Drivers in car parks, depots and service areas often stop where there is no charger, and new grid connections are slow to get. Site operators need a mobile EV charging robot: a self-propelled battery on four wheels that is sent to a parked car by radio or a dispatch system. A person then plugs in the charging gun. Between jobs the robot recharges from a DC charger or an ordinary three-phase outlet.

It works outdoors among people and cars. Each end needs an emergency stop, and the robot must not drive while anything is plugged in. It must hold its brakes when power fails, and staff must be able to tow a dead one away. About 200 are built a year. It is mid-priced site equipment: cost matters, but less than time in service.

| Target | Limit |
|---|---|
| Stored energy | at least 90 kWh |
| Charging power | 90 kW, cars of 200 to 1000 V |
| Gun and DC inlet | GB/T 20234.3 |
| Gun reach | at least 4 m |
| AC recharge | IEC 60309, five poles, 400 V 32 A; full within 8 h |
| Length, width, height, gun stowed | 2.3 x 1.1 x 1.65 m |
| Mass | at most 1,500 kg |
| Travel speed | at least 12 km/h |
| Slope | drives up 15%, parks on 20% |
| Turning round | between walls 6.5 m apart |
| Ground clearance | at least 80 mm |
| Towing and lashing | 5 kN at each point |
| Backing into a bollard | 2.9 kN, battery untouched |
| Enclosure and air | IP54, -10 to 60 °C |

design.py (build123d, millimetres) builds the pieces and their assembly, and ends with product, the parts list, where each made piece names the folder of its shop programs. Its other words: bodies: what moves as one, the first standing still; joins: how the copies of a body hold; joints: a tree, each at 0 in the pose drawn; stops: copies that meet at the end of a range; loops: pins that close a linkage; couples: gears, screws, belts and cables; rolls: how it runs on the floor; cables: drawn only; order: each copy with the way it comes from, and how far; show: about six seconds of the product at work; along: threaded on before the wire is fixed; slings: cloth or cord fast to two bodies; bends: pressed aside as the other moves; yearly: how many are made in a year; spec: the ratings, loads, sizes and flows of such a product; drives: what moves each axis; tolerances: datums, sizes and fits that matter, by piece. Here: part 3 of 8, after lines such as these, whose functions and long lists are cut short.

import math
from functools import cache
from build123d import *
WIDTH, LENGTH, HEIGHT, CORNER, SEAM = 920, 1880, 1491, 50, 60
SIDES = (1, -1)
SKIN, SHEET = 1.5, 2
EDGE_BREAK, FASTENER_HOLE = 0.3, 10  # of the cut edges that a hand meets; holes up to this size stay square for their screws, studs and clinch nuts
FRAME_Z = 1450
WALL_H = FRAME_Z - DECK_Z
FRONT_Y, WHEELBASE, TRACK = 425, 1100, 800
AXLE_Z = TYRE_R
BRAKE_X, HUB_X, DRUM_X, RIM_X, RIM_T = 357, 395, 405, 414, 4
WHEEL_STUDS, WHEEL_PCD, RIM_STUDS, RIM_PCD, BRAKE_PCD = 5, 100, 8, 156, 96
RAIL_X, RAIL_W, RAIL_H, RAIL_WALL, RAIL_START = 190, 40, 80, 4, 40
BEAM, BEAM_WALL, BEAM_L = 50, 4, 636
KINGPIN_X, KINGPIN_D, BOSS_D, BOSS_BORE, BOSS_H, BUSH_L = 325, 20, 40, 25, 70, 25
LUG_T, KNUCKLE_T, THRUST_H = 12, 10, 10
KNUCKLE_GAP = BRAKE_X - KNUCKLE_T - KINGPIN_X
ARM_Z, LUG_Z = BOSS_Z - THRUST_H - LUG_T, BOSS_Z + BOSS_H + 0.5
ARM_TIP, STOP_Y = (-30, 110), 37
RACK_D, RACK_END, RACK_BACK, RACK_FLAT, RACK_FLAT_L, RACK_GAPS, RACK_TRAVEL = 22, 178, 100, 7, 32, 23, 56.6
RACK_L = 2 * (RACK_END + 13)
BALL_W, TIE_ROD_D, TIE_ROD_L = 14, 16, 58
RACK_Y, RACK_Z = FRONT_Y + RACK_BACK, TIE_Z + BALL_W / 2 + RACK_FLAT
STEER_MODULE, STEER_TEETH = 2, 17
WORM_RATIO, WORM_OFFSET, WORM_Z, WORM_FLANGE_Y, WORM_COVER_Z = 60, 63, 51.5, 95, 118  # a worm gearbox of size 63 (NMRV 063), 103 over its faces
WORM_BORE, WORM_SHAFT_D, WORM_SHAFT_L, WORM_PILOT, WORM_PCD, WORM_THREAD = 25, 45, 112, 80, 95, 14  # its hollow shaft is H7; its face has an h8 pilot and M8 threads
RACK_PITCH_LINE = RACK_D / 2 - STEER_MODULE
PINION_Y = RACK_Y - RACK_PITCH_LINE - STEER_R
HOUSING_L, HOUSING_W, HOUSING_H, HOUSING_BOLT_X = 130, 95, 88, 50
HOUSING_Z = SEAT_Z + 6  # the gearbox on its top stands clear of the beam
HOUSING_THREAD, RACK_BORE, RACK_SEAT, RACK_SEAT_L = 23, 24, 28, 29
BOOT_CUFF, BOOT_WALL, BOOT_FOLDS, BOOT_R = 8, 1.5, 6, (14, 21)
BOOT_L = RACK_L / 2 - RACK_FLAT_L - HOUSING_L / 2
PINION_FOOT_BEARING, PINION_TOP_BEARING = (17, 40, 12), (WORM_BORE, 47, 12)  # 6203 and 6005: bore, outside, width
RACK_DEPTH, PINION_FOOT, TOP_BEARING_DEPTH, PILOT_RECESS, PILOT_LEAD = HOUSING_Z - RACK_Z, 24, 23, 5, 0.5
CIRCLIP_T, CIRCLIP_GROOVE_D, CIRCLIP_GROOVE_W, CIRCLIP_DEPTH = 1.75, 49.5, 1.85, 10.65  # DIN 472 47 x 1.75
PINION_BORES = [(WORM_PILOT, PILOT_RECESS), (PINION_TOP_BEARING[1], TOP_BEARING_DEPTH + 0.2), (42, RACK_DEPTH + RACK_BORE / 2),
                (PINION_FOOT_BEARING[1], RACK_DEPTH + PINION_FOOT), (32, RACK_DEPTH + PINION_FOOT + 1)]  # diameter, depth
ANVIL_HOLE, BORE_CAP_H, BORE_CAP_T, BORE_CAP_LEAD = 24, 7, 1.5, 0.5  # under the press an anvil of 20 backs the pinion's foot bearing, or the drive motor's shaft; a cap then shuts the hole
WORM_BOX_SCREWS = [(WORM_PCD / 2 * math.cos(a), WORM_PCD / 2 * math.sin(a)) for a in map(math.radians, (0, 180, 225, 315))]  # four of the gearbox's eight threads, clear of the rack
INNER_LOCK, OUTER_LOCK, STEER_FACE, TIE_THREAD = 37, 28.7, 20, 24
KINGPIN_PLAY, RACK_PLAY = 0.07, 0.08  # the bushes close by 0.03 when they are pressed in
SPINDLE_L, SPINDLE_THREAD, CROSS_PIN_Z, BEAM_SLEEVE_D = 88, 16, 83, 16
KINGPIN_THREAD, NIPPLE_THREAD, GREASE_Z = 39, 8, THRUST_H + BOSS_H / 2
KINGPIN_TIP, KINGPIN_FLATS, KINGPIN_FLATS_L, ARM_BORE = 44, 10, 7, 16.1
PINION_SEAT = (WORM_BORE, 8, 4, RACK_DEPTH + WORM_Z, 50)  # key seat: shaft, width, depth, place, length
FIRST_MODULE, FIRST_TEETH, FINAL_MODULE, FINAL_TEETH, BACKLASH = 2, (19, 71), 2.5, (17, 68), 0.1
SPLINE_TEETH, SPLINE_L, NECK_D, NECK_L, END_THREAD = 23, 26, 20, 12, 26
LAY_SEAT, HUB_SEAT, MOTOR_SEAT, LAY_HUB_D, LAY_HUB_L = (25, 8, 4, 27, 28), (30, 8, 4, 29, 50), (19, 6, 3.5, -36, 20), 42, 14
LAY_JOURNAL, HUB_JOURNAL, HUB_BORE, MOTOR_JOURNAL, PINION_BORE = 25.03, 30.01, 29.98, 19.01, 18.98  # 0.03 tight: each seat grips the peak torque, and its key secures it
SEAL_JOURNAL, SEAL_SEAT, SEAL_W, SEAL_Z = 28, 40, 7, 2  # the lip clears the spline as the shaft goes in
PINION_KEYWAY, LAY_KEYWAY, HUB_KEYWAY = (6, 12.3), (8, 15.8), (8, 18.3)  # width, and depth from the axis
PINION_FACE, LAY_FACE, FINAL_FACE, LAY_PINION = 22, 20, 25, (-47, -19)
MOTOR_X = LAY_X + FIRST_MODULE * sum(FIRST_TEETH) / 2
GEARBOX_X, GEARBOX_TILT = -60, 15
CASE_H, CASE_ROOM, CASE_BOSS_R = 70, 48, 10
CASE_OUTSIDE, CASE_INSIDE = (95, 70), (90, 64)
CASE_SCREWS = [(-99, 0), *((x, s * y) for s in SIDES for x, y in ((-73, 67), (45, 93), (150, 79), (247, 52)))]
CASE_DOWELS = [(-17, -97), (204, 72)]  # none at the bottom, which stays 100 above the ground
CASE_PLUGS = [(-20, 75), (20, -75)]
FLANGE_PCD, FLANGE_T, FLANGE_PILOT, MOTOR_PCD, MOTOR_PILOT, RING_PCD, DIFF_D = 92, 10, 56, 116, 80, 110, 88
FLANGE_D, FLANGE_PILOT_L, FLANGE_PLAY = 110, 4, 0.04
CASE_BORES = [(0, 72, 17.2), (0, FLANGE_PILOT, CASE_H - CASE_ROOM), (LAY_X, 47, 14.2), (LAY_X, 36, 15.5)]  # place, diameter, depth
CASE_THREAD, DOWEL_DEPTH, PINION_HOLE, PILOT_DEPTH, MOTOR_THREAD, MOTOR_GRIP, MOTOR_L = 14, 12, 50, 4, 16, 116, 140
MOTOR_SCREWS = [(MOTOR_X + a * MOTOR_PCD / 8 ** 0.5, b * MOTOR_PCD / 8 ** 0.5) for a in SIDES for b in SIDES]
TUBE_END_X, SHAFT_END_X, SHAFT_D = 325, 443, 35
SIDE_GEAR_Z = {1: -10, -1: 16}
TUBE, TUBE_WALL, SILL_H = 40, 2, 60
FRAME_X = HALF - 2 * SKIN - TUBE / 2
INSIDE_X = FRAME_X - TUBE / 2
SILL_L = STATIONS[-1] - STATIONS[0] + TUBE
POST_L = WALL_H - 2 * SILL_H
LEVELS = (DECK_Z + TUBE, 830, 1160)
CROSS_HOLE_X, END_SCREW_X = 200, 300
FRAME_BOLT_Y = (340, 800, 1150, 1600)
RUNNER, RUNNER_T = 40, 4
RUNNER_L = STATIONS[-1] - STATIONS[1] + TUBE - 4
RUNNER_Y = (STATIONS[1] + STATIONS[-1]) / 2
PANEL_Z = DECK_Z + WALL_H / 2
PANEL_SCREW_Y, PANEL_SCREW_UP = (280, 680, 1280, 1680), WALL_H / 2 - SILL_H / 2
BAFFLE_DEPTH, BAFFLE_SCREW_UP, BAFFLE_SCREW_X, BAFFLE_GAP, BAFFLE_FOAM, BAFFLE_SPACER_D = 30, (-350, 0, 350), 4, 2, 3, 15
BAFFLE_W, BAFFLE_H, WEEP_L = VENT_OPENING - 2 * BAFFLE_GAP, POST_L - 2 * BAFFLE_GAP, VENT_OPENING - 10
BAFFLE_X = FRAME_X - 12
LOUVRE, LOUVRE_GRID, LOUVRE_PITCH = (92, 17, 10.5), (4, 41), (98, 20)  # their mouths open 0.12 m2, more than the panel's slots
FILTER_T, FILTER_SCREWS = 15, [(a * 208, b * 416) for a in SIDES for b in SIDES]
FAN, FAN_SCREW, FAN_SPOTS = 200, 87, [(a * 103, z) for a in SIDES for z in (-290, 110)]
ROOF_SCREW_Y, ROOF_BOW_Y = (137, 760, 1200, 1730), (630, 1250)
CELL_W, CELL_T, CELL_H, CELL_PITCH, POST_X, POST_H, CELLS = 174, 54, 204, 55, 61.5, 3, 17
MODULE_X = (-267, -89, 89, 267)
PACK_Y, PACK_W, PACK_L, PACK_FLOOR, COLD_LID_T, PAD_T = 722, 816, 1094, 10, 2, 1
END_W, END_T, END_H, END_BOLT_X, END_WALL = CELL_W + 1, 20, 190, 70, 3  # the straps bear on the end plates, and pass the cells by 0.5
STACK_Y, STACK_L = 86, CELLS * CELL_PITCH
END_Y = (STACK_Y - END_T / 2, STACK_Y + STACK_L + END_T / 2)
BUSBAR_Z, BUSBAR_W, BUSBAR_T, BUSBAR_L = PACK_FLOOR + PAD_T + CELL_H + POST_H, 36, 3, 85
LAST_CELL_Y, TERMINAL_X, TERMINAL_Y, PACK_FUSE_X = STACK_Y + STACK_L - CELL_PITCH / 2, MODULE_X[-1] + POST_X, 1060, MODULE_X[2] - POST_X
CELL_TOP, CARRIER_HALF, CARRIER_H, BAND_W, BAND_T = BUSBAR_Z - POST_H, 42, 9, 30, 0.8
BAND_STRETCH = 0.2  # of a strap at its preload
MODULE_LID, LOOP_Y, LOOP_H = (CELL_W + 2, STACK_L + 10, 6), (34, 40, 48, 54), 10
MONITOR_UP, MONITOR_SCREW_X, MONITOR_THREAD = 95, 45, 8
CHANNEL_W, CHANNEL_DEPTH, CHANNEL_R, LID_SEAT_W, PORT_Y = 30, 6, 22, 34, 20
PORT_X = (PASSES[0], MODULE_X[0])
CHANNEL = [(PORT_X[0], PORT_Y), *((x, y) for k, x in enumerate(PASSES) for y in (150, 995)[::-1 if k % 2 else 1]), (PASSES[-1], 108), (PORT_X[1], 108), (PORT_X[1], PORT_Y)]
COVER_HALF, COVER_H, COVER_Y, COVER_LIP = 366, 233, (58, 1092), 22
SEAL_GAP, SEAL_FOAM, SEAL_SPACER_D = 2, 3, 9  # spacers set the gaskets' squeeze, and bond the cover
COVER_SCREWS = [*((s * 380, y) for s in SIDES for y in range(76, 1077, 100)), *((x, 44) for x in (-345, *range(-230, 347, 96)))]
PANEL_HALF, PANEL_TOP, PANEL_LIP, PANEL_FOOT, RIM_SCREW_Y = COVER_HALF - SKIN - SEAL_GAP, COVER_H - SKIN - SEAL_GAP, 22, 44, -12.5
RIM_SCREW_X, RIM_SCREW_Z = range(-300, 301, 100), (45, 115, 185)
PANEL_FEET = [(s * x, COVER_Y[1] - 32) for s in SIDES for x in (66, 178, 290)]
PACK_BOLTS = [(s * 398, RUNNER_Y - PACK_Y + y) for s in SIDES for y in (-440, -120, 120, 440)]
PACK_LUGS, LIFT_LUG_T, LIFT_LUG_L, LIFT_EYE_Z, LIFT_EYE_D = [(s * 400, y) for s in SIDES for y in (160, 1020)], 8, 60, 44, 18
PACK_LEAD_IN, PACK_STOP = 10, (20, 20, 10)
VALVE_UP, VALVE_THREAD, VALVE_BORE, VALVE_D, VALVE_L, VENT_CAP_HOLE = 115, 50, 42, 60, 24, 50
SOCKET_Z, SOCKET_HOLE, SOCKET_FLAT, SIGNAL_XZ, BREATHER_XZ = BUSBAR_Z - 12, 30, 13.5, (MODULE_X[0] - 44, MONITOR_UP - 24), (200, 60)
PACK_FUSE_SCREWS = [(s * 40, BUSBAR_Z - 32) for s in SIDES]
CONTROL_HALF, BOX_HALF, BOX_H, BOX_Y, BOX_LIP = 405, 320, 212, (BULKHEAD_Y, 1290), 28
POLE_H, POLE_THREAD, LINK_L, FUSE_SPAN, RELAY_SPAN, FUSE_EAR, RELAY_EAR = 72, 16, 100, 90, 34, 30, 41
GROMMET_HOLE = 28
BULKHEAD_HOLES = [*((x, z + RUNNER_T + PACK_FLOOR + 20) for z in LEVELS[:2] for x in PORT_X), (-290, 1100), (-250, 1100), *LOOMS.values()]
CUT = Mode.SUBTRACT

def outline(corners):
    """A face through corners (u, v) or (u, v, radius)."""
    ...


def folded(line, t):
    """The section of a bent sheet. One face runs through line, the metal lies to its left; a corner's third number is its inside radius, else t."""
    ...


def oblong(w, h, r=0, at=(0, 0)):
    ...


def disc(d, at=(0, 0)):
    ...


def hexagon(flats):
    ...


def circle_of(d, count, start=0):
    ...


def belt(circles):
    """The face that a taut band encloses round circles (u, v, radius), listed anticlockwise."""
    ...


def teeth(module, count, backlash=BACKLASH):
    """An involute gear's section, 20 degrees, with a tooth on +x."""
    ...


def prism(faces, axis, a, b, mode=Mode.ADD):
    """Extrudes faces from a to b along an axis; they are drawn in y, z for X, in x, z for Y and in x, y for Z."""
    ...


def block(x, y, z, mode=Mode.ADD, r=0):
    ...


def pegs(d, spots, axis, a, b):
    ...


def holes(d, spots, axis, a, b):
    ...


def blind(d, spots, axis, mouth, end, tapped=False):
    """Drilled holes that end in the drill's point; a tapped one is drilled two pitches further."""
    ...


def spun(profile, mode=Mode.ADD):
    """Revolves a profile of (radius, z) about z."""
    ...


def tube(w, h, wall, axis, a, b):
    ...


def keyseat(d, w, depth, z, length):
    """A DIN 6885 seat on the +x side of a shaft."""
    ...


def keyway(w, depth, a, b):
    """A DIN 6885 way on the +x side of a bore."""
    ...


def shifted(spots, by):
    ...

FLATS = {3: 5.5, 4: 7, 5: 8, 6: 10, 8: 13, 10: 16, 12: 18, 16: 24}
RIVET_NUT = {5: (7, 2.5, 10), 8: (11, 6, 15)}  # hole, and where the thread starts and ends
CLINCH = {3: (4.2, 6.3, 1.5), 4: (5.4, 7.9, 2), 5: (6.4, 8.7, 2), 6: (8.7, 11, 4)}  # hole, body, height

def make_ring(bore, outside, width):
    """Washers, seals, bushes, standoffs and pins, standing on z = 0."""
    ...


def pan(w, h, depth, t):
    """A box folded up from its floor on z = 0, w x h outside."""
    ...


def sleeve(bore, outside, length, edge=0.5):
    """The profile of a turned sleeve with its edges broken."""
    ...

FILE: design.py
def make_kingpin():
    """A spanner holds the flats on its tip while the nut is drawn to 60 N m."""
    r, top = (KINGPIN_D - KINGPIN_PLAY) / 2, LUG_Z + LUG_T + 1 - ARM_Z - LUG_T
    with BuildPart() as pin:
        spun([(0, -KINGPIN_TIP), (6, -KINGPIN_TIP), (6.5, 0.5 - KINGPIN_TIP), (6.5, -36.5), (8, -35), (8, 0), (r - 0.3, 0), (r, 0.3), (r, top - 1), (r - 1, top), (0, top)])
        prism([oblong(20, 10, at=(0, s * (KINGPIN_FLATS / 2 + 5))) for s in SIDES], "Z", -KINGPIN_TIP, KINGPIN_FLATS_L - KINGPIN_TIP, CUT)
        holes(6, [(0, 0)], "Z", top - NIPPLE_THREAD, top)
        blind(5, [(0, 0)], "Z", top, GREASE_Z - 3)
        holes(3, [(0, GREASE_Z)], "X", 0, r)
    return pin.part


def make_grease_nipple():
    with BuildPart() as nipple:
        spun([(0, -5), (3, -5), (3, 0), (2.2, 4), (2.2, 7), (3.2, 8), (2.5, 11), (0, 11)])
        prism(hexagon(7), "Z", 0, 3)
    return nipple.part


def make_knuckle_plate():
    with BuildPart() as plate:
        with BuildSketch():
            with Locations((0, -5)):
                RectangleRounded(100, 124, 16)
        extrude(amount=-KNUCKLE_T)
        holes(25, [(0, 0)], "Z", -KNUCKLE_T, 0)
        holes(8, [*circle_of(BRAKE_PCD, 4, 45), *((s * STOP_Y, 0) for s in SIDES)], "Z", -KNUCKLE_T, 0)
    return plate.part


def make_knuckle_lug():
    with BuildPart() as lug:
        prism(outline([(KNUCKLE_GAP, -22), (KNUCKLE_GAP, 22), (-22, 22, 22), (-22, -22, 22)]), "Z", 0, LUG_T)
        Hole(KINGPIN_D / 2)
    return lug.part


def make_steering_arm():
    with BuildPart() as arm:
        prism(belt([(-2, 0, 22), (*ARM_TIP, 14)]), "Z", -LUG_T / 2, LUG_T / 2)
        block((-2, KNUCKLE_GAP), (-22, 22), (-LUG_T / 2, LUG_T / 2))
        Hole(ARM_BORE / 2)
        with Locations(ARM_TIP):
            Hole(10.1 / 2)
    return arm.part


def make_spindle():
    with BuildPart() as spindle:
        spun([(0, -9), (12, -9), (12.48, -8.5), (12.48, 0), (21.5, 0), (22, 0.5), (22, 10), (21, 11), (17.5, 11), (17.5, 23), (16.5, 24), (12.49, 24), (12.49, 41), (9.99, 48),
              (9.99, 68.5), (9.5, 69), (8, 69), (8, SPINDLE_L - 1.5), (6.5, SPINDLE_L), (0, SPINDLE_L)])
        holes(4, [(0, CROSS_PIN_Z)], "X", -10, 10)
    return spindle.part


def make_castle_nut():
    """DIN 937 M16: it sets the play of the taper bearings, and the pin keeps it."""
    with BuildPart() as nut:
        prism(hexagon(FLATS[16]), "Z", 0, 7)
        pegs(22, [(0, 0)], "Z", 7, 13)
        prism([oblong(30, 4.5).rotate(Axis.Z, angle) for angle in (0, 60, 120)], "Z", 7, 13, CUT)
        Hole(16 / 2)
    return nut.part


def make_rack():
    r, pitch, slope = (RACK_D - RACK_PLAY) / 2, math.pi * STEER_MODULE, math.tan(math.radians(20))
    gap = lambda x: outline([(x + s * (pitch / 4 + BACKLASH / 2 + up * slope), -RACK_PITCH_LINE - up) for s, up in ((-1, 3), (1, 3), (1, -1.25 * STEER_MODULE), (-1, -1.25 * STEER_MODULE))])
    with BuildPart() as rack:
        pegs(2 * r, [(0, 0)], "X", -RACK_L / 2, RACK_L / 2)
        prism([gap((k - RACK_GAPS // 2) * pitch) for k in range(RACK_GAPS)], "Z", -r, r, CUT)
        for s in SIDES:
            block(sorted((s * RACK_L / 2, s * (RACK_L / 2 - RACK_FLAT_L))), (-r, r), (-r, -RACK_FLAT), CUT)
        holes(10, [(s * RACK_END, 0) for s in SIDES], "Z", -r, r)
    return rack.part


def make_rack_bush():
    """It bears the rack's round back, and stands out of the housing as the seat of the boot."""
    with BuildPart() as bush:
        spun(sleeve(RACK_D, RACK_SEAT + 0.04, RACK_SEAT_L + BOOT_CUFF))
    return bush.part


def make_rack_boot():
    """A bellows from the bush to the rack's plain end; it keeps the teeth in their grease."""
    large, small = RACK_SEAT / 2 + BOOT_WALL, (RACK_D - 0.2) / 2 + BOOT_WALL
    step = (BOOT_L - 2 * BOOT_CUFF) / (2 * BOOT_FOLDS)
    skin = [(large, 0), (large, BOOT_CUFF), *((BOOT_R[k % 2], BOOT_CUFF + k * step) for k in range(1, 2 * BOOT_FOLDS)), (small, BOOT_L - BOOT_CUFF), (small, BOOT_L)]
    with BuildPart() as boot:
        spun([*skin, *((r - BOOT_WALL, z) for r, z in skin[::-1])])
    return boot.part

def make_steering_pinion():
    """z = 0 at the rack's height. The top bearing slips over the part that takes the gearbox, and grips only on its own seat."""
    foot, seat, shaft = PINION_FOOT_BEARING[0] / 2 + 0.005, PINION_TOP_BEARING[0] / 2 + 0.005, WORM_BORE / 2 - 0.01
    collar, shoulder, tip = PINION_FOOT_BEARING[2] - PINION_FOOT, RACK_DEPTH - TOP_BEARING_DEPTH, RACK_DEPTH + WORM_COVER_Z - 2
    step = shoulder + PINION_TOP_BEARING[2] + 1
    with BuildPart() as pinion:
        spun([(0, -PINION_FOOT), (foot - 0.5, -PINION_FOOT), (foot, 0.5 - PINION_FOOT), (foot, collar), (11, collar), (11, -STEER_FACE / 2), (14.25, -STEER_FACE / 2), (14.25, shoulder),
              (seat, shoulder), (seat, step), (shaft, step + 0.5), (shaft, tip - 0.5), (shaft - 0.5, tip), (0, tip)])
        prism(teeth(STEER_MODULE, STEER_TEETH), "Z", -STEER_FACE / 2, STEER_FACE / 2)
        keyseat(*PINION_SEAT)
    return pinion.part


def make_rack_housing():
    """z = 0 at its top, the pinion's axis on x = y = 0. The gearbox sits in the recess, on anaerobic sealant, and is screwed from below."""
    front, rack = FRONT_Y + BEAM / 2 - PINION_Y, (RACK_Y - PINION_Y, -RACK_DEPTH)
    with BuildPart() as housing:
        block((-HOUSING_L / 2, HOUSING_L / 2), (front, front + HOUSING_W), (-HOUSING_H, 0))
        for d, depth in PINION_BORES:
            holes(d, [(0, 0)], "Z", -depth, 0)
        holes(ANVIL_HOLE, [(0, 0)], "Z", -HOUSING_H, 0)
        chamfer(housing.faces().sort_by(Axis.Z)[0].edges().filter_by(GeomType.CIRCLE), BORE_CAP_LEAD)
        chamfer([edge for face in housing.faces().filter_by(Plane.XY).sort_by(Axis.Z)[-2:] for edge in face.inner_wires()[0].edges()], PILOT_LEAD)
        holes(CIRCLIP_GROOVE_D, [(0, 0)], "Z", -CIRCLIP_DEPTH, CIRCLIP_GROOVE_W - CIRCLIP_DEPTH)
        holes(RACK_BORE, [rack], "X", -HOUSING_L / 2, HOUSING_L / 2)
        for s in SIDES:
            holes(RACK_SEAT, [rack], "X", s * HOUSING_L / 2, s * (HOUSING_L / 2 - RACK_SEAT_L))
        holes(9, WORM_BOX_SCREWS, "Z", -HOUSING_H, 0)
        blind(10, [(s * HOUSING_BOLT_X, AXLE_Z - HOUSING_Z) for s in SIDES], "Y", front, front + HOUSING_THREAD, True)
    return housing.part


def make_circlip():
    """As it sits in its groove, over the outer ring of the pinion's top bearing."""
    eyes = [(19.8, s * 8) for s in SIDES]
    with BuildPart() as circlip:
        pegs(CIRCLIP_GROOVE_D, [(0, 0)], "Z", 0, CIRCLIP_T)
        holes(40.7, [(0, 0)], "Z", 0, CIRCLIP_T)
        pegs(6, eyes, "Z", 0, CIRCLIP_T)
        holes(2.5, eyes, "Z", 0, CIRCLIP_T)
        block((0, CIRCLIP_GROOVE_D), (-5.5, 5.5), (0, CIRCLIP_T), CUT)
    return circlip.part


def make_bore_cap():
    """A steel cup in a rubber skin, drawn as squeezed in its bore; it keeps grease in and water out."""
    r = ANVIL_HOLE / 2
    with BuildPart() as cap:
        spun([(0, 0), (r, 0), (r, BORE_CAP_H - BORE_CAP_LEAD), (r - BORE_CAP_LEAD, BORE_CAP_H), (r - BORE_CAP_T, BORE_CAP_H), (r - BORE_CAP_T, BORE_CAP_T), (0, BORE_CAP_T)])
    return cap.part


def make_tie_rod():
    with BuildPart() as rod:
        spun([(5, 0), (TIE_ROD_D / 2 - 0.5, 0), (TIE_ROD_D / 2, 0.5), (TIE_ROD_D / 2, TIE_ROD_L - 0.5), (TIE_ROD_D / 2 - 0.5, TIE_ROD_L), (5, TIE_ROD_L),
              (5, TIE_ROD_L - TIE_THREAD), (4.25, TIE_ROD_L - TIE_THREAD), (4.25, TIE_THREAD), (5, TIE_THREAD)])
    return rod.part


def make_rod_end():
    """Its shank points to +x."""
    with BuildPart() as end:
        pegs(28, [(0, 0)], "Z", -5.25, 5.25)
        pegs(10, [(0, 0)], "X", 10, 48)
        Sphere(9.55, mode=CUT)
    return end.part


def make_rod_ball():
    with BuildPart() as ball:
        Sphere(9.5)
        Box(20, 20, BALL_W, mode=Mode.INTERSECT)
        Hole(10.05 / 2)
    return ball.part


def make_worm_case():
    """z = 0 at its seat. It comes with an input flange for the servo, which points to the rear, and a shaft cover that is tapped for the encoder."""
    worm, face, pilot, shaft = (WORM_OFFSET, WORM_Z), 2 * WORM_Z, WORM_PILOT / 2 - 0.02, WORM_SHAFT_D / 2 + 0.1
    roof = WORM_Z + WORM_SHAFT_L / 2 + 0.5
    with BuildPart() as case:  # its feet, ribs and spare threads are left off
        spun([(0, -3), (pilot, -3), (pilot, 0), (55, 0), (55, 4), (72, 4, 8), (72, face - 4, 8), (55, face - 4), (55, face), (40, face), (40, WORM_COVER_Z, 3), (0, WORM_COVER_Z)])
        pegs(78, [worm], "Y", -72, 72)
        pegs(44, [worm], "Y", 72, WORM_FLANGE_Y - 8)
        prism(oblong(60, 60, 5, worm), "Y", WORM_FLANGE_Y - 8, WORM_FLANGE_Y)
        spun([(0, -3), (shaft, -3), (shaft, WORM_Z - 15), (53.5, WORM_Z - 15), (53.5, WORM_Z + 15), (shaft, WORM_Z + 15), (shaft, roof), (15, roof), (15, WORM_COVER_Z), (0, WORM_COVER_Z)], CUT)
        for d, start in ((22, -63), (25.2, 34.9), (50, WORM_FLANGE_Y - 3.5)):
            holes(d, [worm], "Y", start, WORM_FLANGE_Y)
        holes(8, WORM_BOX_SCREWS, "Z", 0, WORM_THREAD)
        holes(4, [(-27, 0), (27, 0)], "Z", WORM_COVER_Z - 10, WORM_COVER_Z)
        holes(5, shifted(circle_of(70, 4, 45), worm), "Y", WORM_FLANGE_Y - 8, WORM_FLANGE_Y)
    return case.part


def make_worm_wheel():
    bore, shaft, low, high = WORM_BORE / 2, WORM_SHAFT_D / 2, WORM_Z - WORM_SHAFT_L / 2, WORM_Z + WORM_SHAFT_L / 2
    with BuildPart() as wheel:
        spun([(bore, low), (shaft, low), (shaft, WORM_Z - 14), (52, WORM_Z - 14), (52, WORM_Z + 14), (shaft, WORM_Z + 14), (shaft, high), (bore, high)])
        keyway(8, 15.8, low, high)
        chamfer([edge for k in (0, -1) for edge in wheel.faces().sort_by(Axis.Z)[k].inner_wires()[0].edges()], 1)
    return wheel.part


def make_worm():
    mouth, floor = WORM_FLANGE_Y - 4, WORM_FLANGE_Y - 30.5
    with BuildPart() as worm:
        spun([(0, -62), (10.9, -62), (10.9, -35), (10.5, -35), (10.5, 35), (12.5, 35), (12.5, mouth), (7, mouth), (7, floor), (0, floor)])
        block((-5, 5), (6, 7.5), (floor, mouth))
    return worm.part


def make_servo_stator():
    with BuildPart() as stator:
        prism(oblong(60, 60, 5), "Z", 0, 6)
        prism(outline([(x, y) for a, b in ((1, 1), (-1, 1), (-1, -1), (1, -1)) for x, y in ((a * 30, b * 8), (a * 8, b * 30))[::a * b]]), "Z", 6, 86)
        pegs(50, [(0, 0)], "Z", 6, 102)
        block((-10, 10), (28, 40), (60, 82))
        pegs(49.96, [(0, 0)], "Z", -3, 0)
        spun([(0, -3), (7.6, -3), (7.6, 12), (15.5, 12), (15.5, 76), (6.1, 76), (6.1, 88), (0, 88)], CUT)
        holes(5.5, circle_of(70, 4, 45), "Z", 0, 6)
    return stator.part


def make_servo_rotor():
    with BuildPart() as rotor:
        spun([(0, -30), (7, -30), (7, -3), (7.5, -3), (7.5, 13), (15, 13), (15, 75), (6, 75), (6, 87), (0, 87)])
        block((-7, 7), (6, 7), (-30, -3.5), CUT)
    return rotor.part


def make_angle_sensor():
    with BuildPart() as sensor:
        prism(oblong(66, 16, 8), "Z", 0, 4)
        spun([(0, 3), (12, 3), (12, 0), (19, 0), (19, 16, 2), (0, 16)])
        holes(24, [(0, 0)], "Z", 0, 3)
        holes(4.5, [(-27, 0), (27, 0)], "Z", 0, 4)
    return sensor.part


# ---------------------------------------------------------------- rear axle; in the gear case x points from the axle to the motor

def case_outline(radii):
    return belt([(x, 0, r) for x, r in zip((0, MOTOR_X), radii)])


def case_plan():
    wall = case_outline(CASE_OUTSIDE)
    with BuildSketch() as plan:
        add(wall)
        with Locations(*CASE_SCREWS, *CASE_DOWELS):
            Circle(CASE_BOSS_R)
        beside_boss = lambda v: any(abs(math.dist((v.X, v.Y), spot) - CASE_BOSS_R) < 0.01 for spot in CASE_SCREWS + CASE_DOWELS)
        fillet([v for v in plan.vertices() if beside_boss(v) and wall.outer_wire().distance_to(v) < 0.01], 9)
    return plan.face()


def case_half(case, s):
    """z = 0 is the joint face; the half lies toward s."""
    prism(case_plan(), "Z", 0, s * CASE_H)
    chamfer(case.faces().filter_by(Plane.XY).edges(), EDGE_BREAK)
    prism(case_outline(CASE_INSIDE), "Z", 0, s * CASE_ROOM, CUT)
    for x, d, depth in CASE_BORES:
        holes(d, [(x, 0)], "Z", 0, s * (CASE_ROOM + depth))
    holes(8, circle_of(FLANGE_PCD, 6), "Z", s * CASE_ROOM, s * CASE_H)
    blind(6, CASE_DOWELS, "Z", 0, s * DOWEL_DEPTH)


def make_left_case():
    with BuildPart() as case:
        case_half(case, -1)
        holes(6.6, CASE_SCREWS, "Z", -CASE_H, 0)
        holes(10, CASE_PLUGS, "Z", -CASE_H, -CASE_ROOM)
    return case.part


def make_right_case():
    with BuildPart() as case:
        case_half(case, 1)
        blind(6, CASE_SCREWS, "Z", 0, CASE_THREAD, True)
        holes(PINION_HOLE, [(MOTOR_X, 0)], "Z", CASE_ROOM, CASE_H)
        holes(MOTOR_PILOT, [(MOTOR_X, 0)], "Z", CASE_H - PILOT_DEPTH, CASE_H)
        blind(6, MOTOR_SCREWS, "Z", CASE_H, CASE_H - MOTOR_THREAD, True)
    return case.part


def make_oil_plug():
    with BuildPart() as plug:
        spun([(0, -10), (5, -10), (5, 0), (8, 0), (8, 4), (0, 4)])
        prism(hexagon(6), "Z", -2, 4, CUT)
    return plug.part


def make_motor_pinion():
    with BuildPart() as pinion:
        prism(teeth(FIRST_MODULE, FIRST_TEETH[0]), "Z", 0, PINION_FACE)
        Hole(PINION_BORE / 2)
        keyway(*PINION_KEYWAY, 0, PINION_FACE)
    return pinion.part


def make_lay_gear():
    with BuildPart() as gear:
        prism(teeth(FIRST_MODULE, FIRST_TEETH[1]), "Z", 0, LAY_FACE)
        spun([(0, -LAY_HUB_L), (LAY_HUB_D / 2 - 1, -LAY_HUB_L), (LAY_HUB_D / 2, 1 - LAY_HUB_L), (LAY_HUB_D / 2, 0), (0, 0)])
        Hole(LAY_SEAT[0] / 2)
        keyway(*LAY_KEYWAY, -LAY_HUB_L, LAY_FACE)
    return gear.part


def make_layshaft():
    end = CASE_ROOM + 14
    with BuildPart() as shaft:
        spun([(0, -end), (9.5, -end), (10.005, 0.5 - end), (10.005, -CASE_ROOM), (13.5, -CASE_ROOM), (13.5, -47), (16, -47), (16, 24 - LAY_HUB_L), (LAY_JOURNAL / 2, 24 - LAY_HUB_L), (LAY_JOURNAL / 2, 43), (12, 43.5), (10.005, 43.5), (10.005, end - 0.5), (9.5, end), (0, end)])
        prism(teeth(FINAL_MODULE, FINAL_TEETH[0]), "Z", *LAY_PINION)
        keyseat(*LAY_SEAT)
    return shaft.part


def make_lay_spacer():
    with BuildPart() as spacer:
        spun(sleeve(20.2, 28, 4, 0.3))
    return spacer.part


def make_final_gear():
    with BuildPart() as gear:
        prism(teeth(FINAL_MODULE, FINAL_TEETH[1]), "Z", 0, FINAL_FACE)
        Hole(DIFF_D / 2)
        with PolarLocations(RING_PCD / 2, 6):
            Hole(8 / 2)
    return gear.part


def make_differential():
    r, end = DIFF_D / 2 - 0.01, CASE_ROOM + 17
    with BuildPart() as cage:
        spun([(13, -end), (17.505, -end), (17.505, -CASE_ROOM), (23, -CASE_ROOM), (23, -46), (r, -46), (r, -21), (65, -21), (65, -11), (r, -11), (r, 12), (32, 21), (23, 21), (23, CASE_ROOM),
              (17.505, CASE_ROOM), (17.505, end), (13, end), (13, 16.1), (32, 16.1), (32, -42.1), (13, -42.1)])
        prism(oblong(34, 16, 6, (0, 1)), "X", -50, 50, CUT)
        for s in SIDES:
            add(Solid.make_cone(13, 20, 13, Plane((0, s * 20, -13), z_dir=(0, s, 0))))
        holes(9, circle_of(RING_PCD, 6), "Z", -21, -11)
    return cage.part


def make_side_gear():
    with BuildPart() as gear:
        spun([(0, 0), (18, 0), (19, 13), (28, 22), (28, SPLINE_L), (0, SPLINE_L)])
        prism(teeth(1, SPLINE_TEETH, -0.02), "Z", 0, SPLINE_L, CUT)
    return gear.part


def shaft_start(s):
    return s * GEARBOX_X + SIDE_GEAR_Z[s]


def half_shaft(s):
    """z = 0 at the outer face of its wheel bearing."""
    start, seal, end = shaft_start(s) - BRAKE_X, s * GEARBOX_X + CASE_H + 14 - BRAKE_X, SHAFT_END_X - BRAKE_X
    neck = start + SPLINE_L
    spun([(0, neck), (NECK_D / 2, neck), (NECK_D / 2, neck + NECK_L), (12.5, neck + NECK_L), (12.5, seal - 18), (SEAL_JOURNAL / 2, seal - 14), (SEAL_JOURNAL / 2, seal), (SHAFT_D / 2, seal + 6),
          (SHAFT_D / 2, -19), (HUB_JOURNAL / 2, -19), (HUB_JOURNAL / 2, 55.5), (14.5, 56), (8, 56), (8, end - 1.5), (6.5, end), (0, end)])
    prism(teeth(1, SPLINE_TEETH, 0.02), "Z", start, neck)
    keyseat(*HUB_SEAT)


def make_right_shaft():
    with BuildPart() as shaft:
        half_shaft(1)
    return shaft.part


def make_left_shaft():
    with BuildPart() as shaft:
        half_shaft(-1)
    return shaft.part


def make_axle_flange():
    pilot, spigot = (FLANGE_PILOT - FLANGE_PLAY) / 2, BEAM / 2 - BEAM_WALL - 0.1
    r, seat, nose, floor = FLANGE_D / 2, SEAL_SEAT / 2, -FLANGE_PILOT_L, SEAL_Z + SEAL_W
    with BuildPart() as flange:
        spun([(seat + 0.5, nose), (pilot - 0.5, nose), (pilot, nose + 0.5), (pilot, 0), (r - 0.5, 0), (r, 0.5), (r, FLANGE_T - 0.5), (r - 0.5, FLANGE_T), (spigot, FLANGE_T), (spigot, FLANGE_T + 5.5),
              (spigot - 0.5, FLANGE_T + 6), (18.5, FLANGE_T + 6), (18.5, floor), (seat, floor), (seat, nose + 0.5)])
        with PolarLocations(FLANGE_PCD / 2, 6):
            Hole(9 / 2)
    return flange.part


def tube_start(s):
    return s * GEARBOX_X + CASE_H + FLANGE_T


def axle_tube(s):
    tube(BEAM, BEAM, BEAM_WALL, "Z", tube_start(s) - RAIL_X, TUBE_END_X - RAIL_X)
    holes(12.5, [(0, 0)], "Y", 0, BEAM)


def make_right_tube():
    with BuildPart() as axle:
        axle_tube(1)
    return axle.part


def make_left_tube():
    with BuildPart() as axle:
        axle_tube(-1)
    return axle.part


def make_bearing_housing():
    back, spigot = TUBE_END_X - BRAKE_X, BEAM / 2 - BEAM_WALL - 0.1
    with BuildPart() as housing:
        spun([(18.5, back - 6), (spigot - 0.5, back - 6), (spigot, back - 5.5), (spigot, back), (41.5, back), (42, back + 0.5), (42, -10), (57.5, -10), (58, -9.5), (58, -0.5), (57.5, 0),
              (36.5, 0), (36, -0.5), (36, -19), (31, -19), (31, -21), (18.5, -21)])
        holes(8, circle_of(BRAKE_PCD, 4, 45), "Z", -10, 0)
    return housing.part


def make_motor_stator():
    """The encoder sits round the shaft, whose rear end lies open to an anvil while the pinion is pressed on."""
    with BuildPart() as stator:
        fins = [c for k in range(8) for c in ((72, 18 + 12 * k), (72, 25 + 12 * k), (78, 25 + 12 * k), (78, 30 + 12 * k))]
        spun([(12.6, -3), (MOTOR_PILOT / 2 - 0.01, -3), (MOTOR_PILOT / 2 - 0.01, 0), (78, 0), (78, 18), *fins, (78, 124, 6), (34, 124), (34, MOTOR_L, 3),
              (ANVIL_HOLE / 2 + BORE_CAP_LEAD, MOTOR_L), (ANVIL_HOLE / 2, MOTOR_L - BORE_CAP_LEAD), (ANVIL_HOLE / 2, 122), (10.1, 122), (10.1, 108), (46, 108), (46, 20), (12.6, 20)])
        block((70, 94), (-36, 36), (34, 96), r=3)
        holes(6.6, circle_of(MOTOR_PCD, 4, 45), "Z", 0, MOTOR_GRIP)
        holes(11, circle_of(MOTOR_PCD, 4, 45), "Z", MOTOR_GRIP, 124)
    return stator.part


def make_motor_rotor():
    with BuildPart() as rotor:
        spun([(0, -46.5), (9, -46.5), (MOTOR_JOURNAL / 2, -46), (MOTOR_JOURNAL / 2, -25), (12.5, -25), (12.5, 21), (16, 21), (16, 28), (45, 28), (45, 100), (16, 100), (16, 107), (10, 107), (10, 121), (0, 121)])
        keyseat(*MOTOR_SEAT)
        holes(6, [(0, 0)], "Z", -46.5, -30)
    return rotor.part


# ---------------------------------------------------------------- cabinet frame

def sill():
    """Its holes for the side panel go through both walls, so that it serves left and right."""
    tube(TUBE, SILL_H, TUBE_WALL, "Y", (LENGTH - SILL_L) / 2, (LENGTH + SILL_L) / 2)
    holes(11, [(y, 0) for y in PANEL_SCREW_Y], "X", -TUBE, TUBE)


def make_sill():
    with BuildPart() as rail:
        sill()
        holes(13.5, [(0, y) for y in FRAME_BOLT_Y], "Z", -SILL_H, 0)
        holes(22, [(0, y) for y in FRAME_BOLT_Y], "Z", 0, SILL_H)
    return rail.part


def make_top_rail():
    with BuildPart() as rail:
        sill()
        holes(6.6, [(0, y) for y in ROOF_SCREW_Y], "Z", 0, SILL_H)
        holes(12, [(0, y) for y in ROOF_SCREW_Y], "Z", -SILL_H, 0)
    return rail.part


def make_post():
    with BuildPart() as post:
        tube(TUBE, TUBE, TUBE_WALL, "Z", -POST_L / 2, POST_L / 2)
        holes(RIVET_NUT[5][0], [(BAFFLE_SCREW_X, z) for z in BAFFLE_SCREW_UP], "Y", -TUBE, TUBE)
    return post.part


def make_cross_rail():
    spots = [s * CROSS_HOLE_X for s in SIDES]
    with BuildPart() as rail:
        tube(TUBE, TUBE, TUBE_WALL, "X", -INSIDE_X, INSIDE_X)
        holes(RIVET_NUT[5][0], [(x, 0) for x in spots], "Z", 0, TUBE)
        holes(RIVET_NUT[5][0], [(x / 2, 0) for x in spots], "Y", -TUBE, 0)
    return rail.part


def make_end_rail():
    spots = [(s * END_SCREW_X, 0) for s in SIDES]
    with BuildPart() as rail:
        tube(TUBE, TUBE, TUBE_WALL, "X", -INSIDE_X, INSIDE_X)
        holes(6.6, spots, "Z", 0, TUBE)
        holes(12, spots, "Z", -TUBE, 0)
    return rail.part


def make_runner():
    """An angle, its corner on the origin; the bolt holes lie evenly about its middle."""
    with BuildPart() as runner:
        prism(outline([(0, 0), (RUNNER, 0), (RUNNER, RUNNER_T), (RUNNER_T, RUNNER_T), (RUNNER_T, RUNNER), (0, RUNNER)]), "Y", -RUNNER_L / 2, RUNNER_L / 2)
        holes(11, [(INSIDE_X - x, PACK_Y + y - RUNNER_Y) for x, y in PACK_BOLTS if x > 0], "Z", 0, RUNNER_T)
    return runner.part


def make_pack_stop():
    with BuildPart() as stop:
        Box(*PACK_STOP, align=(Align.CENTER, Align.MAX, Align.MIN))
    return stop.part


def make_middle_runner():
    with BuildPart() as runner:
        block((-15, 15), (-RUNNER_L / 2, RUNNER_L / 2), (0, RUNNER_T))
    return runner.part


BULKHEAD_SCREWS = [(s * CROSS_HOLE_X / 2, z - TUBE / 2) for s in SIDES for z in (*LEVELS, FRAME_Z)]


def make_bulkhead():
    with BuildPart() as wall:
        prism(oblong(2 * INSIDE_X - 4, WALL_H - 4, 3, (0, PANEL_Z)), "Z", 0, SKIN)
        prism(oblong(2 * BOX_HALF - 40, 168, 5, (0, 1292)), "Z", 0, SKIN, CUT)
        holes(GROMMET_HOLE, BULKHEAD_HOLES, "Z", 0, SKIN)
        holes(6.6, BULKHEAD_SCREWS, "Z", 0, SKIN)
    return wall.part


def louvre_spots():
    return [((i - (LOUVRE_GRID[0] - 1) / 2) * LOUVRE_PITCH[0], (k - (LOUVRE_GRID[1] - 1) / 2) * LOUVRE_PITCH[1]) for k in range(LOUVRE_GRID[1]) for i in range(LOUVRE_GRID[0])]


def make_rain_baffle(louvres=True):
    """A pan that is open outward: its foot leads the rain over the sill."""
    l, w, h = LOUVRE
    corners = [(-l / 2, -w / 2, 0), (l / 2, -w / 2, 0), (l / 2, w / 2, 0), (-l / 2, w / 2, 0), (h - l / 2, -w / 2, h), (l / 2 - h, -w / 2, h)]
    hood = Solid(Shell([Face(Wire.make_polygon([corners[k] for k in face])) for face in ((0, 3, 2, 1), (0, 1, 5, 4), (2, 3, 4, 5), (1, 2, 5), (3, 0, 4))]))
    with BuildPart() as lipped:
        add(hood)
        chamfer(lipped.edges().sort_by(Axis.Z)[-1], EDGE_BREAK)
    with BuildPart() as baffle:
        pan(BAFFLE_W, BAFFLE_H, BAFFLE_DEPTH, SKIN)
        if louvres:
            add([lipped.solid().moved(Pos(x, y, SKIN)) for x, y in louvre_spots()])
            add([hood.moved(Pos(x, y, 0)) for x, y in louvre_spots()], mode=CUT)
        holes(6.6, [(z, FRAME_X + BAFFLE_SCREW_X - BAFFLE_X) for z in BAFFLE_SCREW_UP], "X", -BAFFLE_W, BAFFLE_W)
        holes(CLINCH[5][0], FILTER_SCREWS, "Z", 0, SKIN)
    return baffle.part


def make_baffle_gasket():
    """It runs round the pan, closes its corners, and covers the bolt hole in the sill."""
    with BuildPart() as gasket:
        prism(oblong(BAFFLE_W + 2 * BAFFLE_FOAM, BAFFLE_H + 2 * BAFFLE_FOAM, BAFFLE_FOAM), "Z", 0, BAFFLE_DEPTH - 2)
        prism(oblong(BAFFLE_W, BAFFLE_H), "Z", 0, BAFFLE_DEPTH, CUT)
        holes(BAFFLE_SPACER_D + 1, [(z, FRAME_X + BAFFLE_SCREW_X - BAFFLE_X) for z in BAFFLE_SCREW_UP], "X", -BAFFLE_W, BAFFLE_W)
    return gasket.part


def make_filter():
    w, h = BAFFLE_W - 16, BAFFLE_H - 6
    with BuildPart() as cassette:
        prism(oblong(w, h, 3), "Z", -FILTER_T, 0)
        prism(oblong(w - 44, h - 44), "Z", -FILTER_T, 0, CUT)
        prism([oblong(2, h - 44, at=(x, 0)) for x in range(-190, 191, 10)], "Z", -11, -3)
        holes(6, FILTER_SCREWS, "Z", -FILTER_T, 0)
    return cassette.part


FAN_SCREWS = [(x + a * FAN_SCREW, z + b * FAN_SCREW) for x, z in FAN_SPOTS for a in SIDES for b in SIDES]


def make_fan_plate():
    with BuildPart() as plate:
        with BuildSketch():
            RectangleRounded(BAFFLE_W - 16, BAFFLE_H - 6, 3)
            with Locations(*FAN_SPOTS):
                Circle(FAN / 2 - 6, mode=CUT)
        extrude(amount=-SHEET)
        holes(5.5, FILTER_SCREWS, "Z", -SHEET, 0)
        holes(CLINCH[4][0], FAN_SCREWS, "Z", -SHEET, 0)
    return plate.part


def make_fan():
    blade = Solid.make_box(58, 44, 2, Plane((32, -22, -1))).rotate(Axis.X, 35).moved(Pos(0, 0, -30))
    with BuildPart() as fan:
        prism(oblong(FAN, FAN, 10), "Z", -5, 0)
        pegs(FAN - 4, [(0, 0)], "Z", -56, 0)
        holes(FAN - 12, [(0, 0)], "Z", -56, 0)
        pegs(76, [(0, 0)], "Z", -56, -8)
        prism([oblong(FAN - 8, 6), oblong(6, FAN - 8)], "Z", -56, -51)
        add([blade.rotate(Axis.Z, a) for a in range(0, 360, 72)])
        holes(4.5, [(a * FAN_SCREW, b * FAN_SCREW) for a in SIDES for b in SIDES], "Z", -5, 0)
    return fan.part


# ---------------------------------------------------------------- battery packs

END_BOLTS = [(x + s * END_BOLT_X, y) for x in MODULE_X for y in END_Y for s in SIDES]


def channel(width):
    """The coolant's way under the cells: two passes a module."""
    w, end = width / 2, width / 2 - 4
    points = [Vector(p) for p in CHANNEL]
    points = [p for k, p in enumerate(points) if k in (0, len(points) - 1) or (p - points[k - 1]).cross(points[k + 1] - p).length > 1]
    ways = [(b - a).normalized() for a, b in zip(points, points[1:])]
    left, right = [], []
    for k, p in enumerate(points):
        a, b = ways[max(k - 1, 0)], ways[min(k, len(ways) - 1)]
        out, turn = Vector(-a.Y - b.Y, a.X + b.X) * (w / (1 + a.dot(b))), a.cross(b).Z
        p = p - a * end * (k == 0) + a * end * (k == len(points) - 1)
        radii = [CHANNEL_R - s * math.copysign(w, turn) if turn else end for s in SIDES]
        left.append((*tuple(p + out)[:2], radii[0]))
        right.append((*tuple(p - out)[:2], radii[1]))
    return outline(left + right[::-1])


def cold_plate_plan():
    half = [(PACK_W / 2 - PACK_LEAD_IN, 0), (PACK_W / 2, 3 * PACK_LEAD_IN), (PACK_W / 2, PACK_L)]
    return outline([*half, *((-x, y) for x, y in half[::-1])])


def make_cold_plate():
    with BuildPart() as plate:
        prism(cold_plate_plan(), "Z", 0, PACK_FLOOR)
        prism(channel(CHANNEL_W), "Z", PACK_FLOOR - CHANNEL_DEPTH, PACK_FLOOR, CUT)
        prism(channel(LID_SEAT_W), "Z", PACK_FLOOR - COLD_LID_T, PACK_FLOOR, CUT)
        holes(6, END_BOLTS, "Z", 0, PACK_FLOOR)
        holes(5, [*COVER_SCREWS, *PANEL_FEET], "Z", 0, PACK_FLOOR)
        holes(11, PACK_BOLTS, "Z", 0, PACK_FLOOR)
    return plate.part


def make_cold_plate_lid():
    with BuildPart() as lid:
        prism(channel(LID_SEAT_W - 0.2), "Z", 0, COLD_LID_T)
        holes(16, [(x, PORT_Y) for x in PORT_X], "Z", 0, COLD_LID_T)
    return lid.part


def make_lifting_lug():
    """Its eye stands above the runner, and takes a shackle to lift the pack or to draw it out."""
    with BuildPart() as lug:
        prism(outline([(-LIFT_LUG_L / 2, 0), (LIFT_LUG_L / 2, 0), *((s * LIFT_EYE_D, LIFT_EYE_Z + LIFT_EYE_D, 16) for s in SIDES)]), "Z", -LIFT_LUG_T / 2, LIFT_LUG_T / 2)
        holes(LIFT_EYE_D, [(0, LIFT_EYE_Z)], "Z", -LIFT_LUG_T, LIFT_LUG_T)
    return lug.part


def make_coolant_elbow():
    with BuildPart() as elbow:
        spun([(0, 30), (11, 30, 3), (11, 0), (7.9, 0), (7.9, -COLD_LID_T), (0, -COLD_LID_T)])
        pegs(14, [(0, 20)], "Y", -34, 0)
        holes(11, [(0, 0)], "Z", -COLD_LID_T, 25)
        holes(10, [(0, 20)], "Y", -34, 0)
    return elbow.part


def make_thermal_pad():
    with BuildPart() as pad:
        Box(CELL_W, STACK_L - 1, PAD_T, align=(Align.CENTER, Align.CENTER, Align.MIN))
    return pad.part


def make_cell():
    with BuildPart() as cell:
        block((-CELL_W / 2, CELL_W / 2), (-CELL_T / 2, CELL_T / 2), (0, CELL_H))
        block((6 - CELL_W / 2, CELL_W / 2 - 6), (-CELL_PITCH / 2, CELL_PITCH / 2), (6, CELL_H - 6))
        pegs(18, [(s * POST_X, 0) for s in SIDES], "Z", CELL_H, CELL_H + POST_H)
        prism(oblong(30, 16, 8), "Z", CELL_H - 1, CELL_H, CUT)
    return cell.part

def end_plate_section():
    """The webs between the chambers take the monitor's screws."""
    chambers = [oblong(w, END_T - 2 * END_WALL, 2, (s * x, 0)) for s in SIDES for w, x in ((39, 21), (11, 55))]
    return Face(oblong(END_W, END_T, 5).outer_wire(), [face.outer_wire() for face in (*chambers, *(disc(7, (s * END_BOLT_X, 0)) for s in SIDES))])


def make_end_plate():
    with BuildPart() as plate:
        prism(end_plate_section(), "Z", 0, END_H)
        blind(4, [(s * MONITOR_SCREW_X, MONITOR_UP) for s in SIDES], "Y", END_T / 2, END_T / 2 - MONITOR_THREAD, True)
    return plate.part


def make_module_strap():
    """A press squeezes the loose stack's spacer pads until it is 2 shorter, and the hoops drop over it. Let go, two of them press it with 3 kN; they hold the 20 kN of aged cells at 280 MPa."""
    inside = STACK_L + 2 * END_T - BAND_STRETCH
    with BuildPart() as strap:
        prism(oblong(END_W + 2 * BAND_T, inside + 2 * BAND_T, 5 + BAND_T), "Z", 0, BAND_W)
        prism(oblong(END_W, inside, 5), "Z", 0, BAND_W, CUT)
    return strap.part


def make_sense_carrier():
    """It lies between the two rows of busbars, open over each cell's vent; a nickel tab is laser welded to every bar."""
    cells = [(k + 0.5) * CELL_PITCH for k in range(CELLS)]
    with BuildPart() as carrier:
        block((-CARRIER_HALF, CARRIER_HALF), (0, STACK_L), (0, CARRIER_H))
        block((5 - CARRIER_HALF, CARRIER_HALF - 5), (0, STACK_L), (1.5, CARRIER_H), CUT)
        prism([oblong(34, 20, 4, (0, y)) for y in cells], "Z", 0, 1.5, CUT)
        prism([oblong(12, 8, at=(s * (CARRIER_HALF + 4), y)) for y in cells[::2] for s in SIDES], "Z", POST_H + BUSBAR_T, POST_H + BUSBAR_T + 0.3)
    return carrier.part


def make_module_lid():
    with BuildPart() as lid:
        with BuildSketch():
            RectangleRounded(*MODULE_LID)
        extrude(amount=SKIN)
    return lid.part


def make_pack_fuse():
    """In the middle of the string; it stands on the pack's panel, y = 0, and its posts take the two inner terminal links."""
    posts = [(s * PACK_FUSE_X, TERMINAL_Y - COVER_Y[1] + SHEET) for s in SIDES]
    with BuildPart() as fuse:
        block((-55, 55), (-42, 0), (BUSBAR_Z - 52, BUSBAR_Z - 8), r=4)
        pegs(20, posts, "Z", BUSBAR_Z - 8, BUSBAR_Z)
        holes(8, posts, "Z", BUSBAR_Z - POLE_THREAD, BUSBAR_Z)
        holes(5, PACK_FUSE_SCREWS, "Y", -12, 0)
    return fuse.part


def make_pack_breather():
    with BuildPart() as breather:
        spun([(0, -10), (6, -10), (6, 0), (8, 0), (8, 7, 1), (0, 7)])
        prism(hexagon(17), "Z", 0, 3)
    return breather.part


def make_cell_busbar():
    with BuildPart() as bar:
        with BuildSketch():
            RectangleRounded(BUSBAR_L, BUSBAR_W, 4)
        extrude(amount=BUSBAR_T)
        with GridLocations(CELL_PITCH, 0, 2, 1):
            Hole(4 / 2)
    return bar.part


def make_terminal_link():
    """Its foils are fused at the ends and loose in the loop, so the cell's post takes no load from socket or fuse."""
    span = TERMINAL_Y - LAST_CELL_Y
    with BuildPart() as link:
        prism(folded([(-15, 0), *((y, z, 1) for y, z in zip(LOOP_Y, (0, LOOP_H, LOOP_H, 0))), (span + 13, 0)], BUSBAR_T), "X", -BUSBAR_W / 2, BUSBAR_W / 2)
        holes(4, [(0, 0)], "Z", 0, BUSBAR_T)
        holes(9, [(0, span)], "Z", 0, BUSBAR_T)
    return link.part


def make_cell_monitor():
    with BuildPart() as board:
        prism(oblong(104, 64, 3), "Z", 4, 5.6)
        pegs(9, [(s * MONITOR_SCREW_X, 0) for s in SIDES], "Z", 0, 4)
        prism([oblong(12, 12, at=(0, 0)), oblong(9, 7, at=(-22, -16)), oblong(9, 7, at=(22, -16))], "Z", 5.6, 7.5)
        prism([oblong(44, 9, at=(0, 26)), oblong(12, 9, at=(-44, -24)), oblong(12, 9, at=(44, -24))], "Z", 5.6, 13)
        holes(4.5, [(s * MONITOR_SCREW_X, 0) for s in SIDES], "Z", 0, 5.6)
    return board.part


def rim_holes(d, back=0):
    """Where the cover is screwed to the panel's top and side flanges."""
    holes(d, [(x, back + RIM_SCREW_Y) for x in RIM_SCREW_X], "Z", PANEL_TOP - SHEET, COVER_H)
    holes(d, [(back + RIM_SCREW_Y, z) for z in RIM_SCREW_Z], "X", -COVER_HALF, COVER_HALF)


def keyed(d, flat, at=(0, 0)):
    """A circle with a flat below."""
    return (disc(d, at) - oblong(d, d, at=(at[0], at[1] - flat - d / 2))).face()


def make_pack_cover():
    w, h, (front, back), bend, foot = COVER_HALF, COVER_H, COVER_Y, 2 * SKIN, SEAL_GAP + SKIN
    with BuildPart() as cover:
        prism(folded([(w + COVER_LIP, foot), (w, foot), (w, h), (-w, h), (-w, foot), (-w - COVER_LIP, foot)], SKIN), "Y", front + bend, back)
        prism(folded([(front + 20, h), (front, h), (front, foot), (front - COVER_LIP, foot)], SKIN), "X", bend - w, w - bend)
        block((SKIN + 0.5 - w, w - SKIN - 0.5), (front, front + SKIN), (SEAL_GAP + 2 * bend, h - 2 * bend))
        for s in SIDES:
            block(sorted((s * w, s * (w - SKIN))), (front, front + bend), (SEAL_GAP + 2 * bend, h - 2 * bend))
        holes(6.6, COVER_SCREWS, "Z", SEAL_GAP, foot)
        rim_holes(6.6, back)
    return cover.part


def make_cover_seal():
    """Sealant in a front corner of the cover, whose outer edge stands on the origin."""
    with BuildPart() as bead:
        block((-7, -SKIN), (SKIN, 7), (SEAL_GAP, COVER_H - SKIN))
        block((-2 * SKIN, 2 * SKIN), (-2 * SKIN, 2 * SKIN), (SEAL_GAP, SEAL_GAP + 4 * SKIN))
    return bead.part


def make_cover_gasket():
    """One ring under the cover's flanges and the panel's foot."""
    w, (front, back) = COVER_HALF + COVER_LIP, COVER_Y
    with BuildPart() as gasket:
        block((-w, w), (front - COVER_LIP, back), (0, SEAL_FOAM))
        block((8 - COVER_HALF, COVER_HALF - 8), (front + 7, back - PANEL_FOOT), (0, SEAL_FOAM), CUT)
        holes(SEAL_SPACER_D + 0.5, [*COVER_SCREWS, *PANEL_FEET], "Z", 0, SEAL_FOAM)
    return gasket.part


def make_rim_gasket():
    """It runs over the panel's top and side flanges, fills their corners, and stands on the cover's gasket."""
    w, notch = PANEL_HALF, 2 * SHEET
    with BuildPart() as gasket:
        block((-w - SEAL_FOAM, w + SEAL_FOAM), (-PANEL_LIP, 0), (SEAL_GAP, PANEL_TOP + SEAL_FOAM))
        block((notch - w, w - notch), (-PANEL_LIP, 0), (SEAL_GAP, PANEL_TOP), CUT)
        block((-w, w), (-PANEL_LIP, 0), (SEAL_GAP + notch, PANEL_TOP - notch), CUT)
        rim_holes(SEAL_SPACER_D + 0.5)
    return gasket.part


def make_pack_panel():
    w, low, high, bend = PANEL_HALF, SEAL_GAP, PANEL_TOP, 2 * SHEET
    with BuildPart() as panel:
        prism(folded([(-PANEL_FOOT, low), (0, low), (0, high), (-PANEL_LIP, high)], SHEET), "X", bend - w, w - bend)
        prism(folded([(w, -PANEL_LIP), (w, 0), (-w, 0), (-w, -PANEL_LIP)], SHEET), "Z", low + bend, high - bend)
        holes(5.5, shifted(PACK_FUSE_SCREWS, (0, -PACK_FLOOR)), "Y", -SHEET, 0)
        holes(12.3, [BREATHER_XZ], "Y", -SHEET, 0)
        holes(VALVE_THREAD + 0.5, [(0, VALVE_UP)], "Y", -SHEET, 0)
        prism([keyed(SOCKET_HOLE + 0.3, SOCKET_FLAT + 0.15, (s * TERMINAL_X, SOCKET_Z - PACK_FLOOR)) for s in SIDES], "Y", -SHEET, 0, CUT)
        holes(GROMMET_HOLE, [SIGNAL_XZ], "Y", -SHEET, 0)
        holes(6.6, shifted(PANEL_FEET, (0, -COVER_Y[1])), "Z", low, low + SHEET)
        rim_holes(CLINCH[5][0])
    return panel.part


def make_burst_valve():
    """z = 0 on the panel's outside; its disc lifts off at 4 kPa."""
    r = VALVE_BORE / 2
    with BuildPart() as valve:
        spun([(r, -12), (VALVE_THREAD / 2, -12), (VALVE_THREAD / 2, 0), (VALVE_D / 2, 0), (VALVE_D / 2, VALVE_L - 1), (VALVE_D / 2 - 1, VALVE_L), (r + 5, VALVE_L), (r + 5, 5), (0, 5), (0, 4), (r, 4)])
    return valve.part


def make_vent_sleeve():
    """Leads a venting pack's gas from its valve out through the end wall, which presses its end by 1."""
    return make_ring(VALVE_D - 2, VALVE_D + 6, LENGTH - SKIN + 1 - PACK_Y - COVER_Y[1] - 4)


def make_pack_socket():
    """z = 0 on the panel's outside; a flat keeps it from turning, and its tongue takes the terminal link."""
    tongue, top = TERMINAL_Y - COVER_Y[1], BUSBAR_Z - SOCKET_Z
    with BuildPart() as socket:
        spun([(0, -16), (SOCKET_HOLE / 2, -16), (SOCKET_HOLE / 2, 0), (19, 0), (19, 4), (11, 4), (11, 14), (11.4, 14), (11, 17), (11, 22), (0, 22)])
        block((-SOCKET_HOLE, SOCKET_HOLE), (-SOCKET_HOLE, -SOCKET_FLAT), (-16, 0), CUT)
        block((-8, 8), (top - 12, top), (tongue - 11, -16))
        holes(8, [(0, tongue)], "Y", top - 12, top)
    return socket.part


def make_pack_plug():
    """Right-angled, the cable leaves toward +x."""
    with BuildPart() as plug:
        spun([(11, 4), (17, 4), (17, 46, 5), (0, 46), (0, 22), (11.5, 22), (11.5, 14), (11, 14)])
        pegs(26, [(0, 32)], "X", 12, 58)
    return plug.part


def make_extinguisher():
    with BuildPart() as unit:
        prism(oblong(110, 60, 8), "Z", 0, 20)
    return unit.part
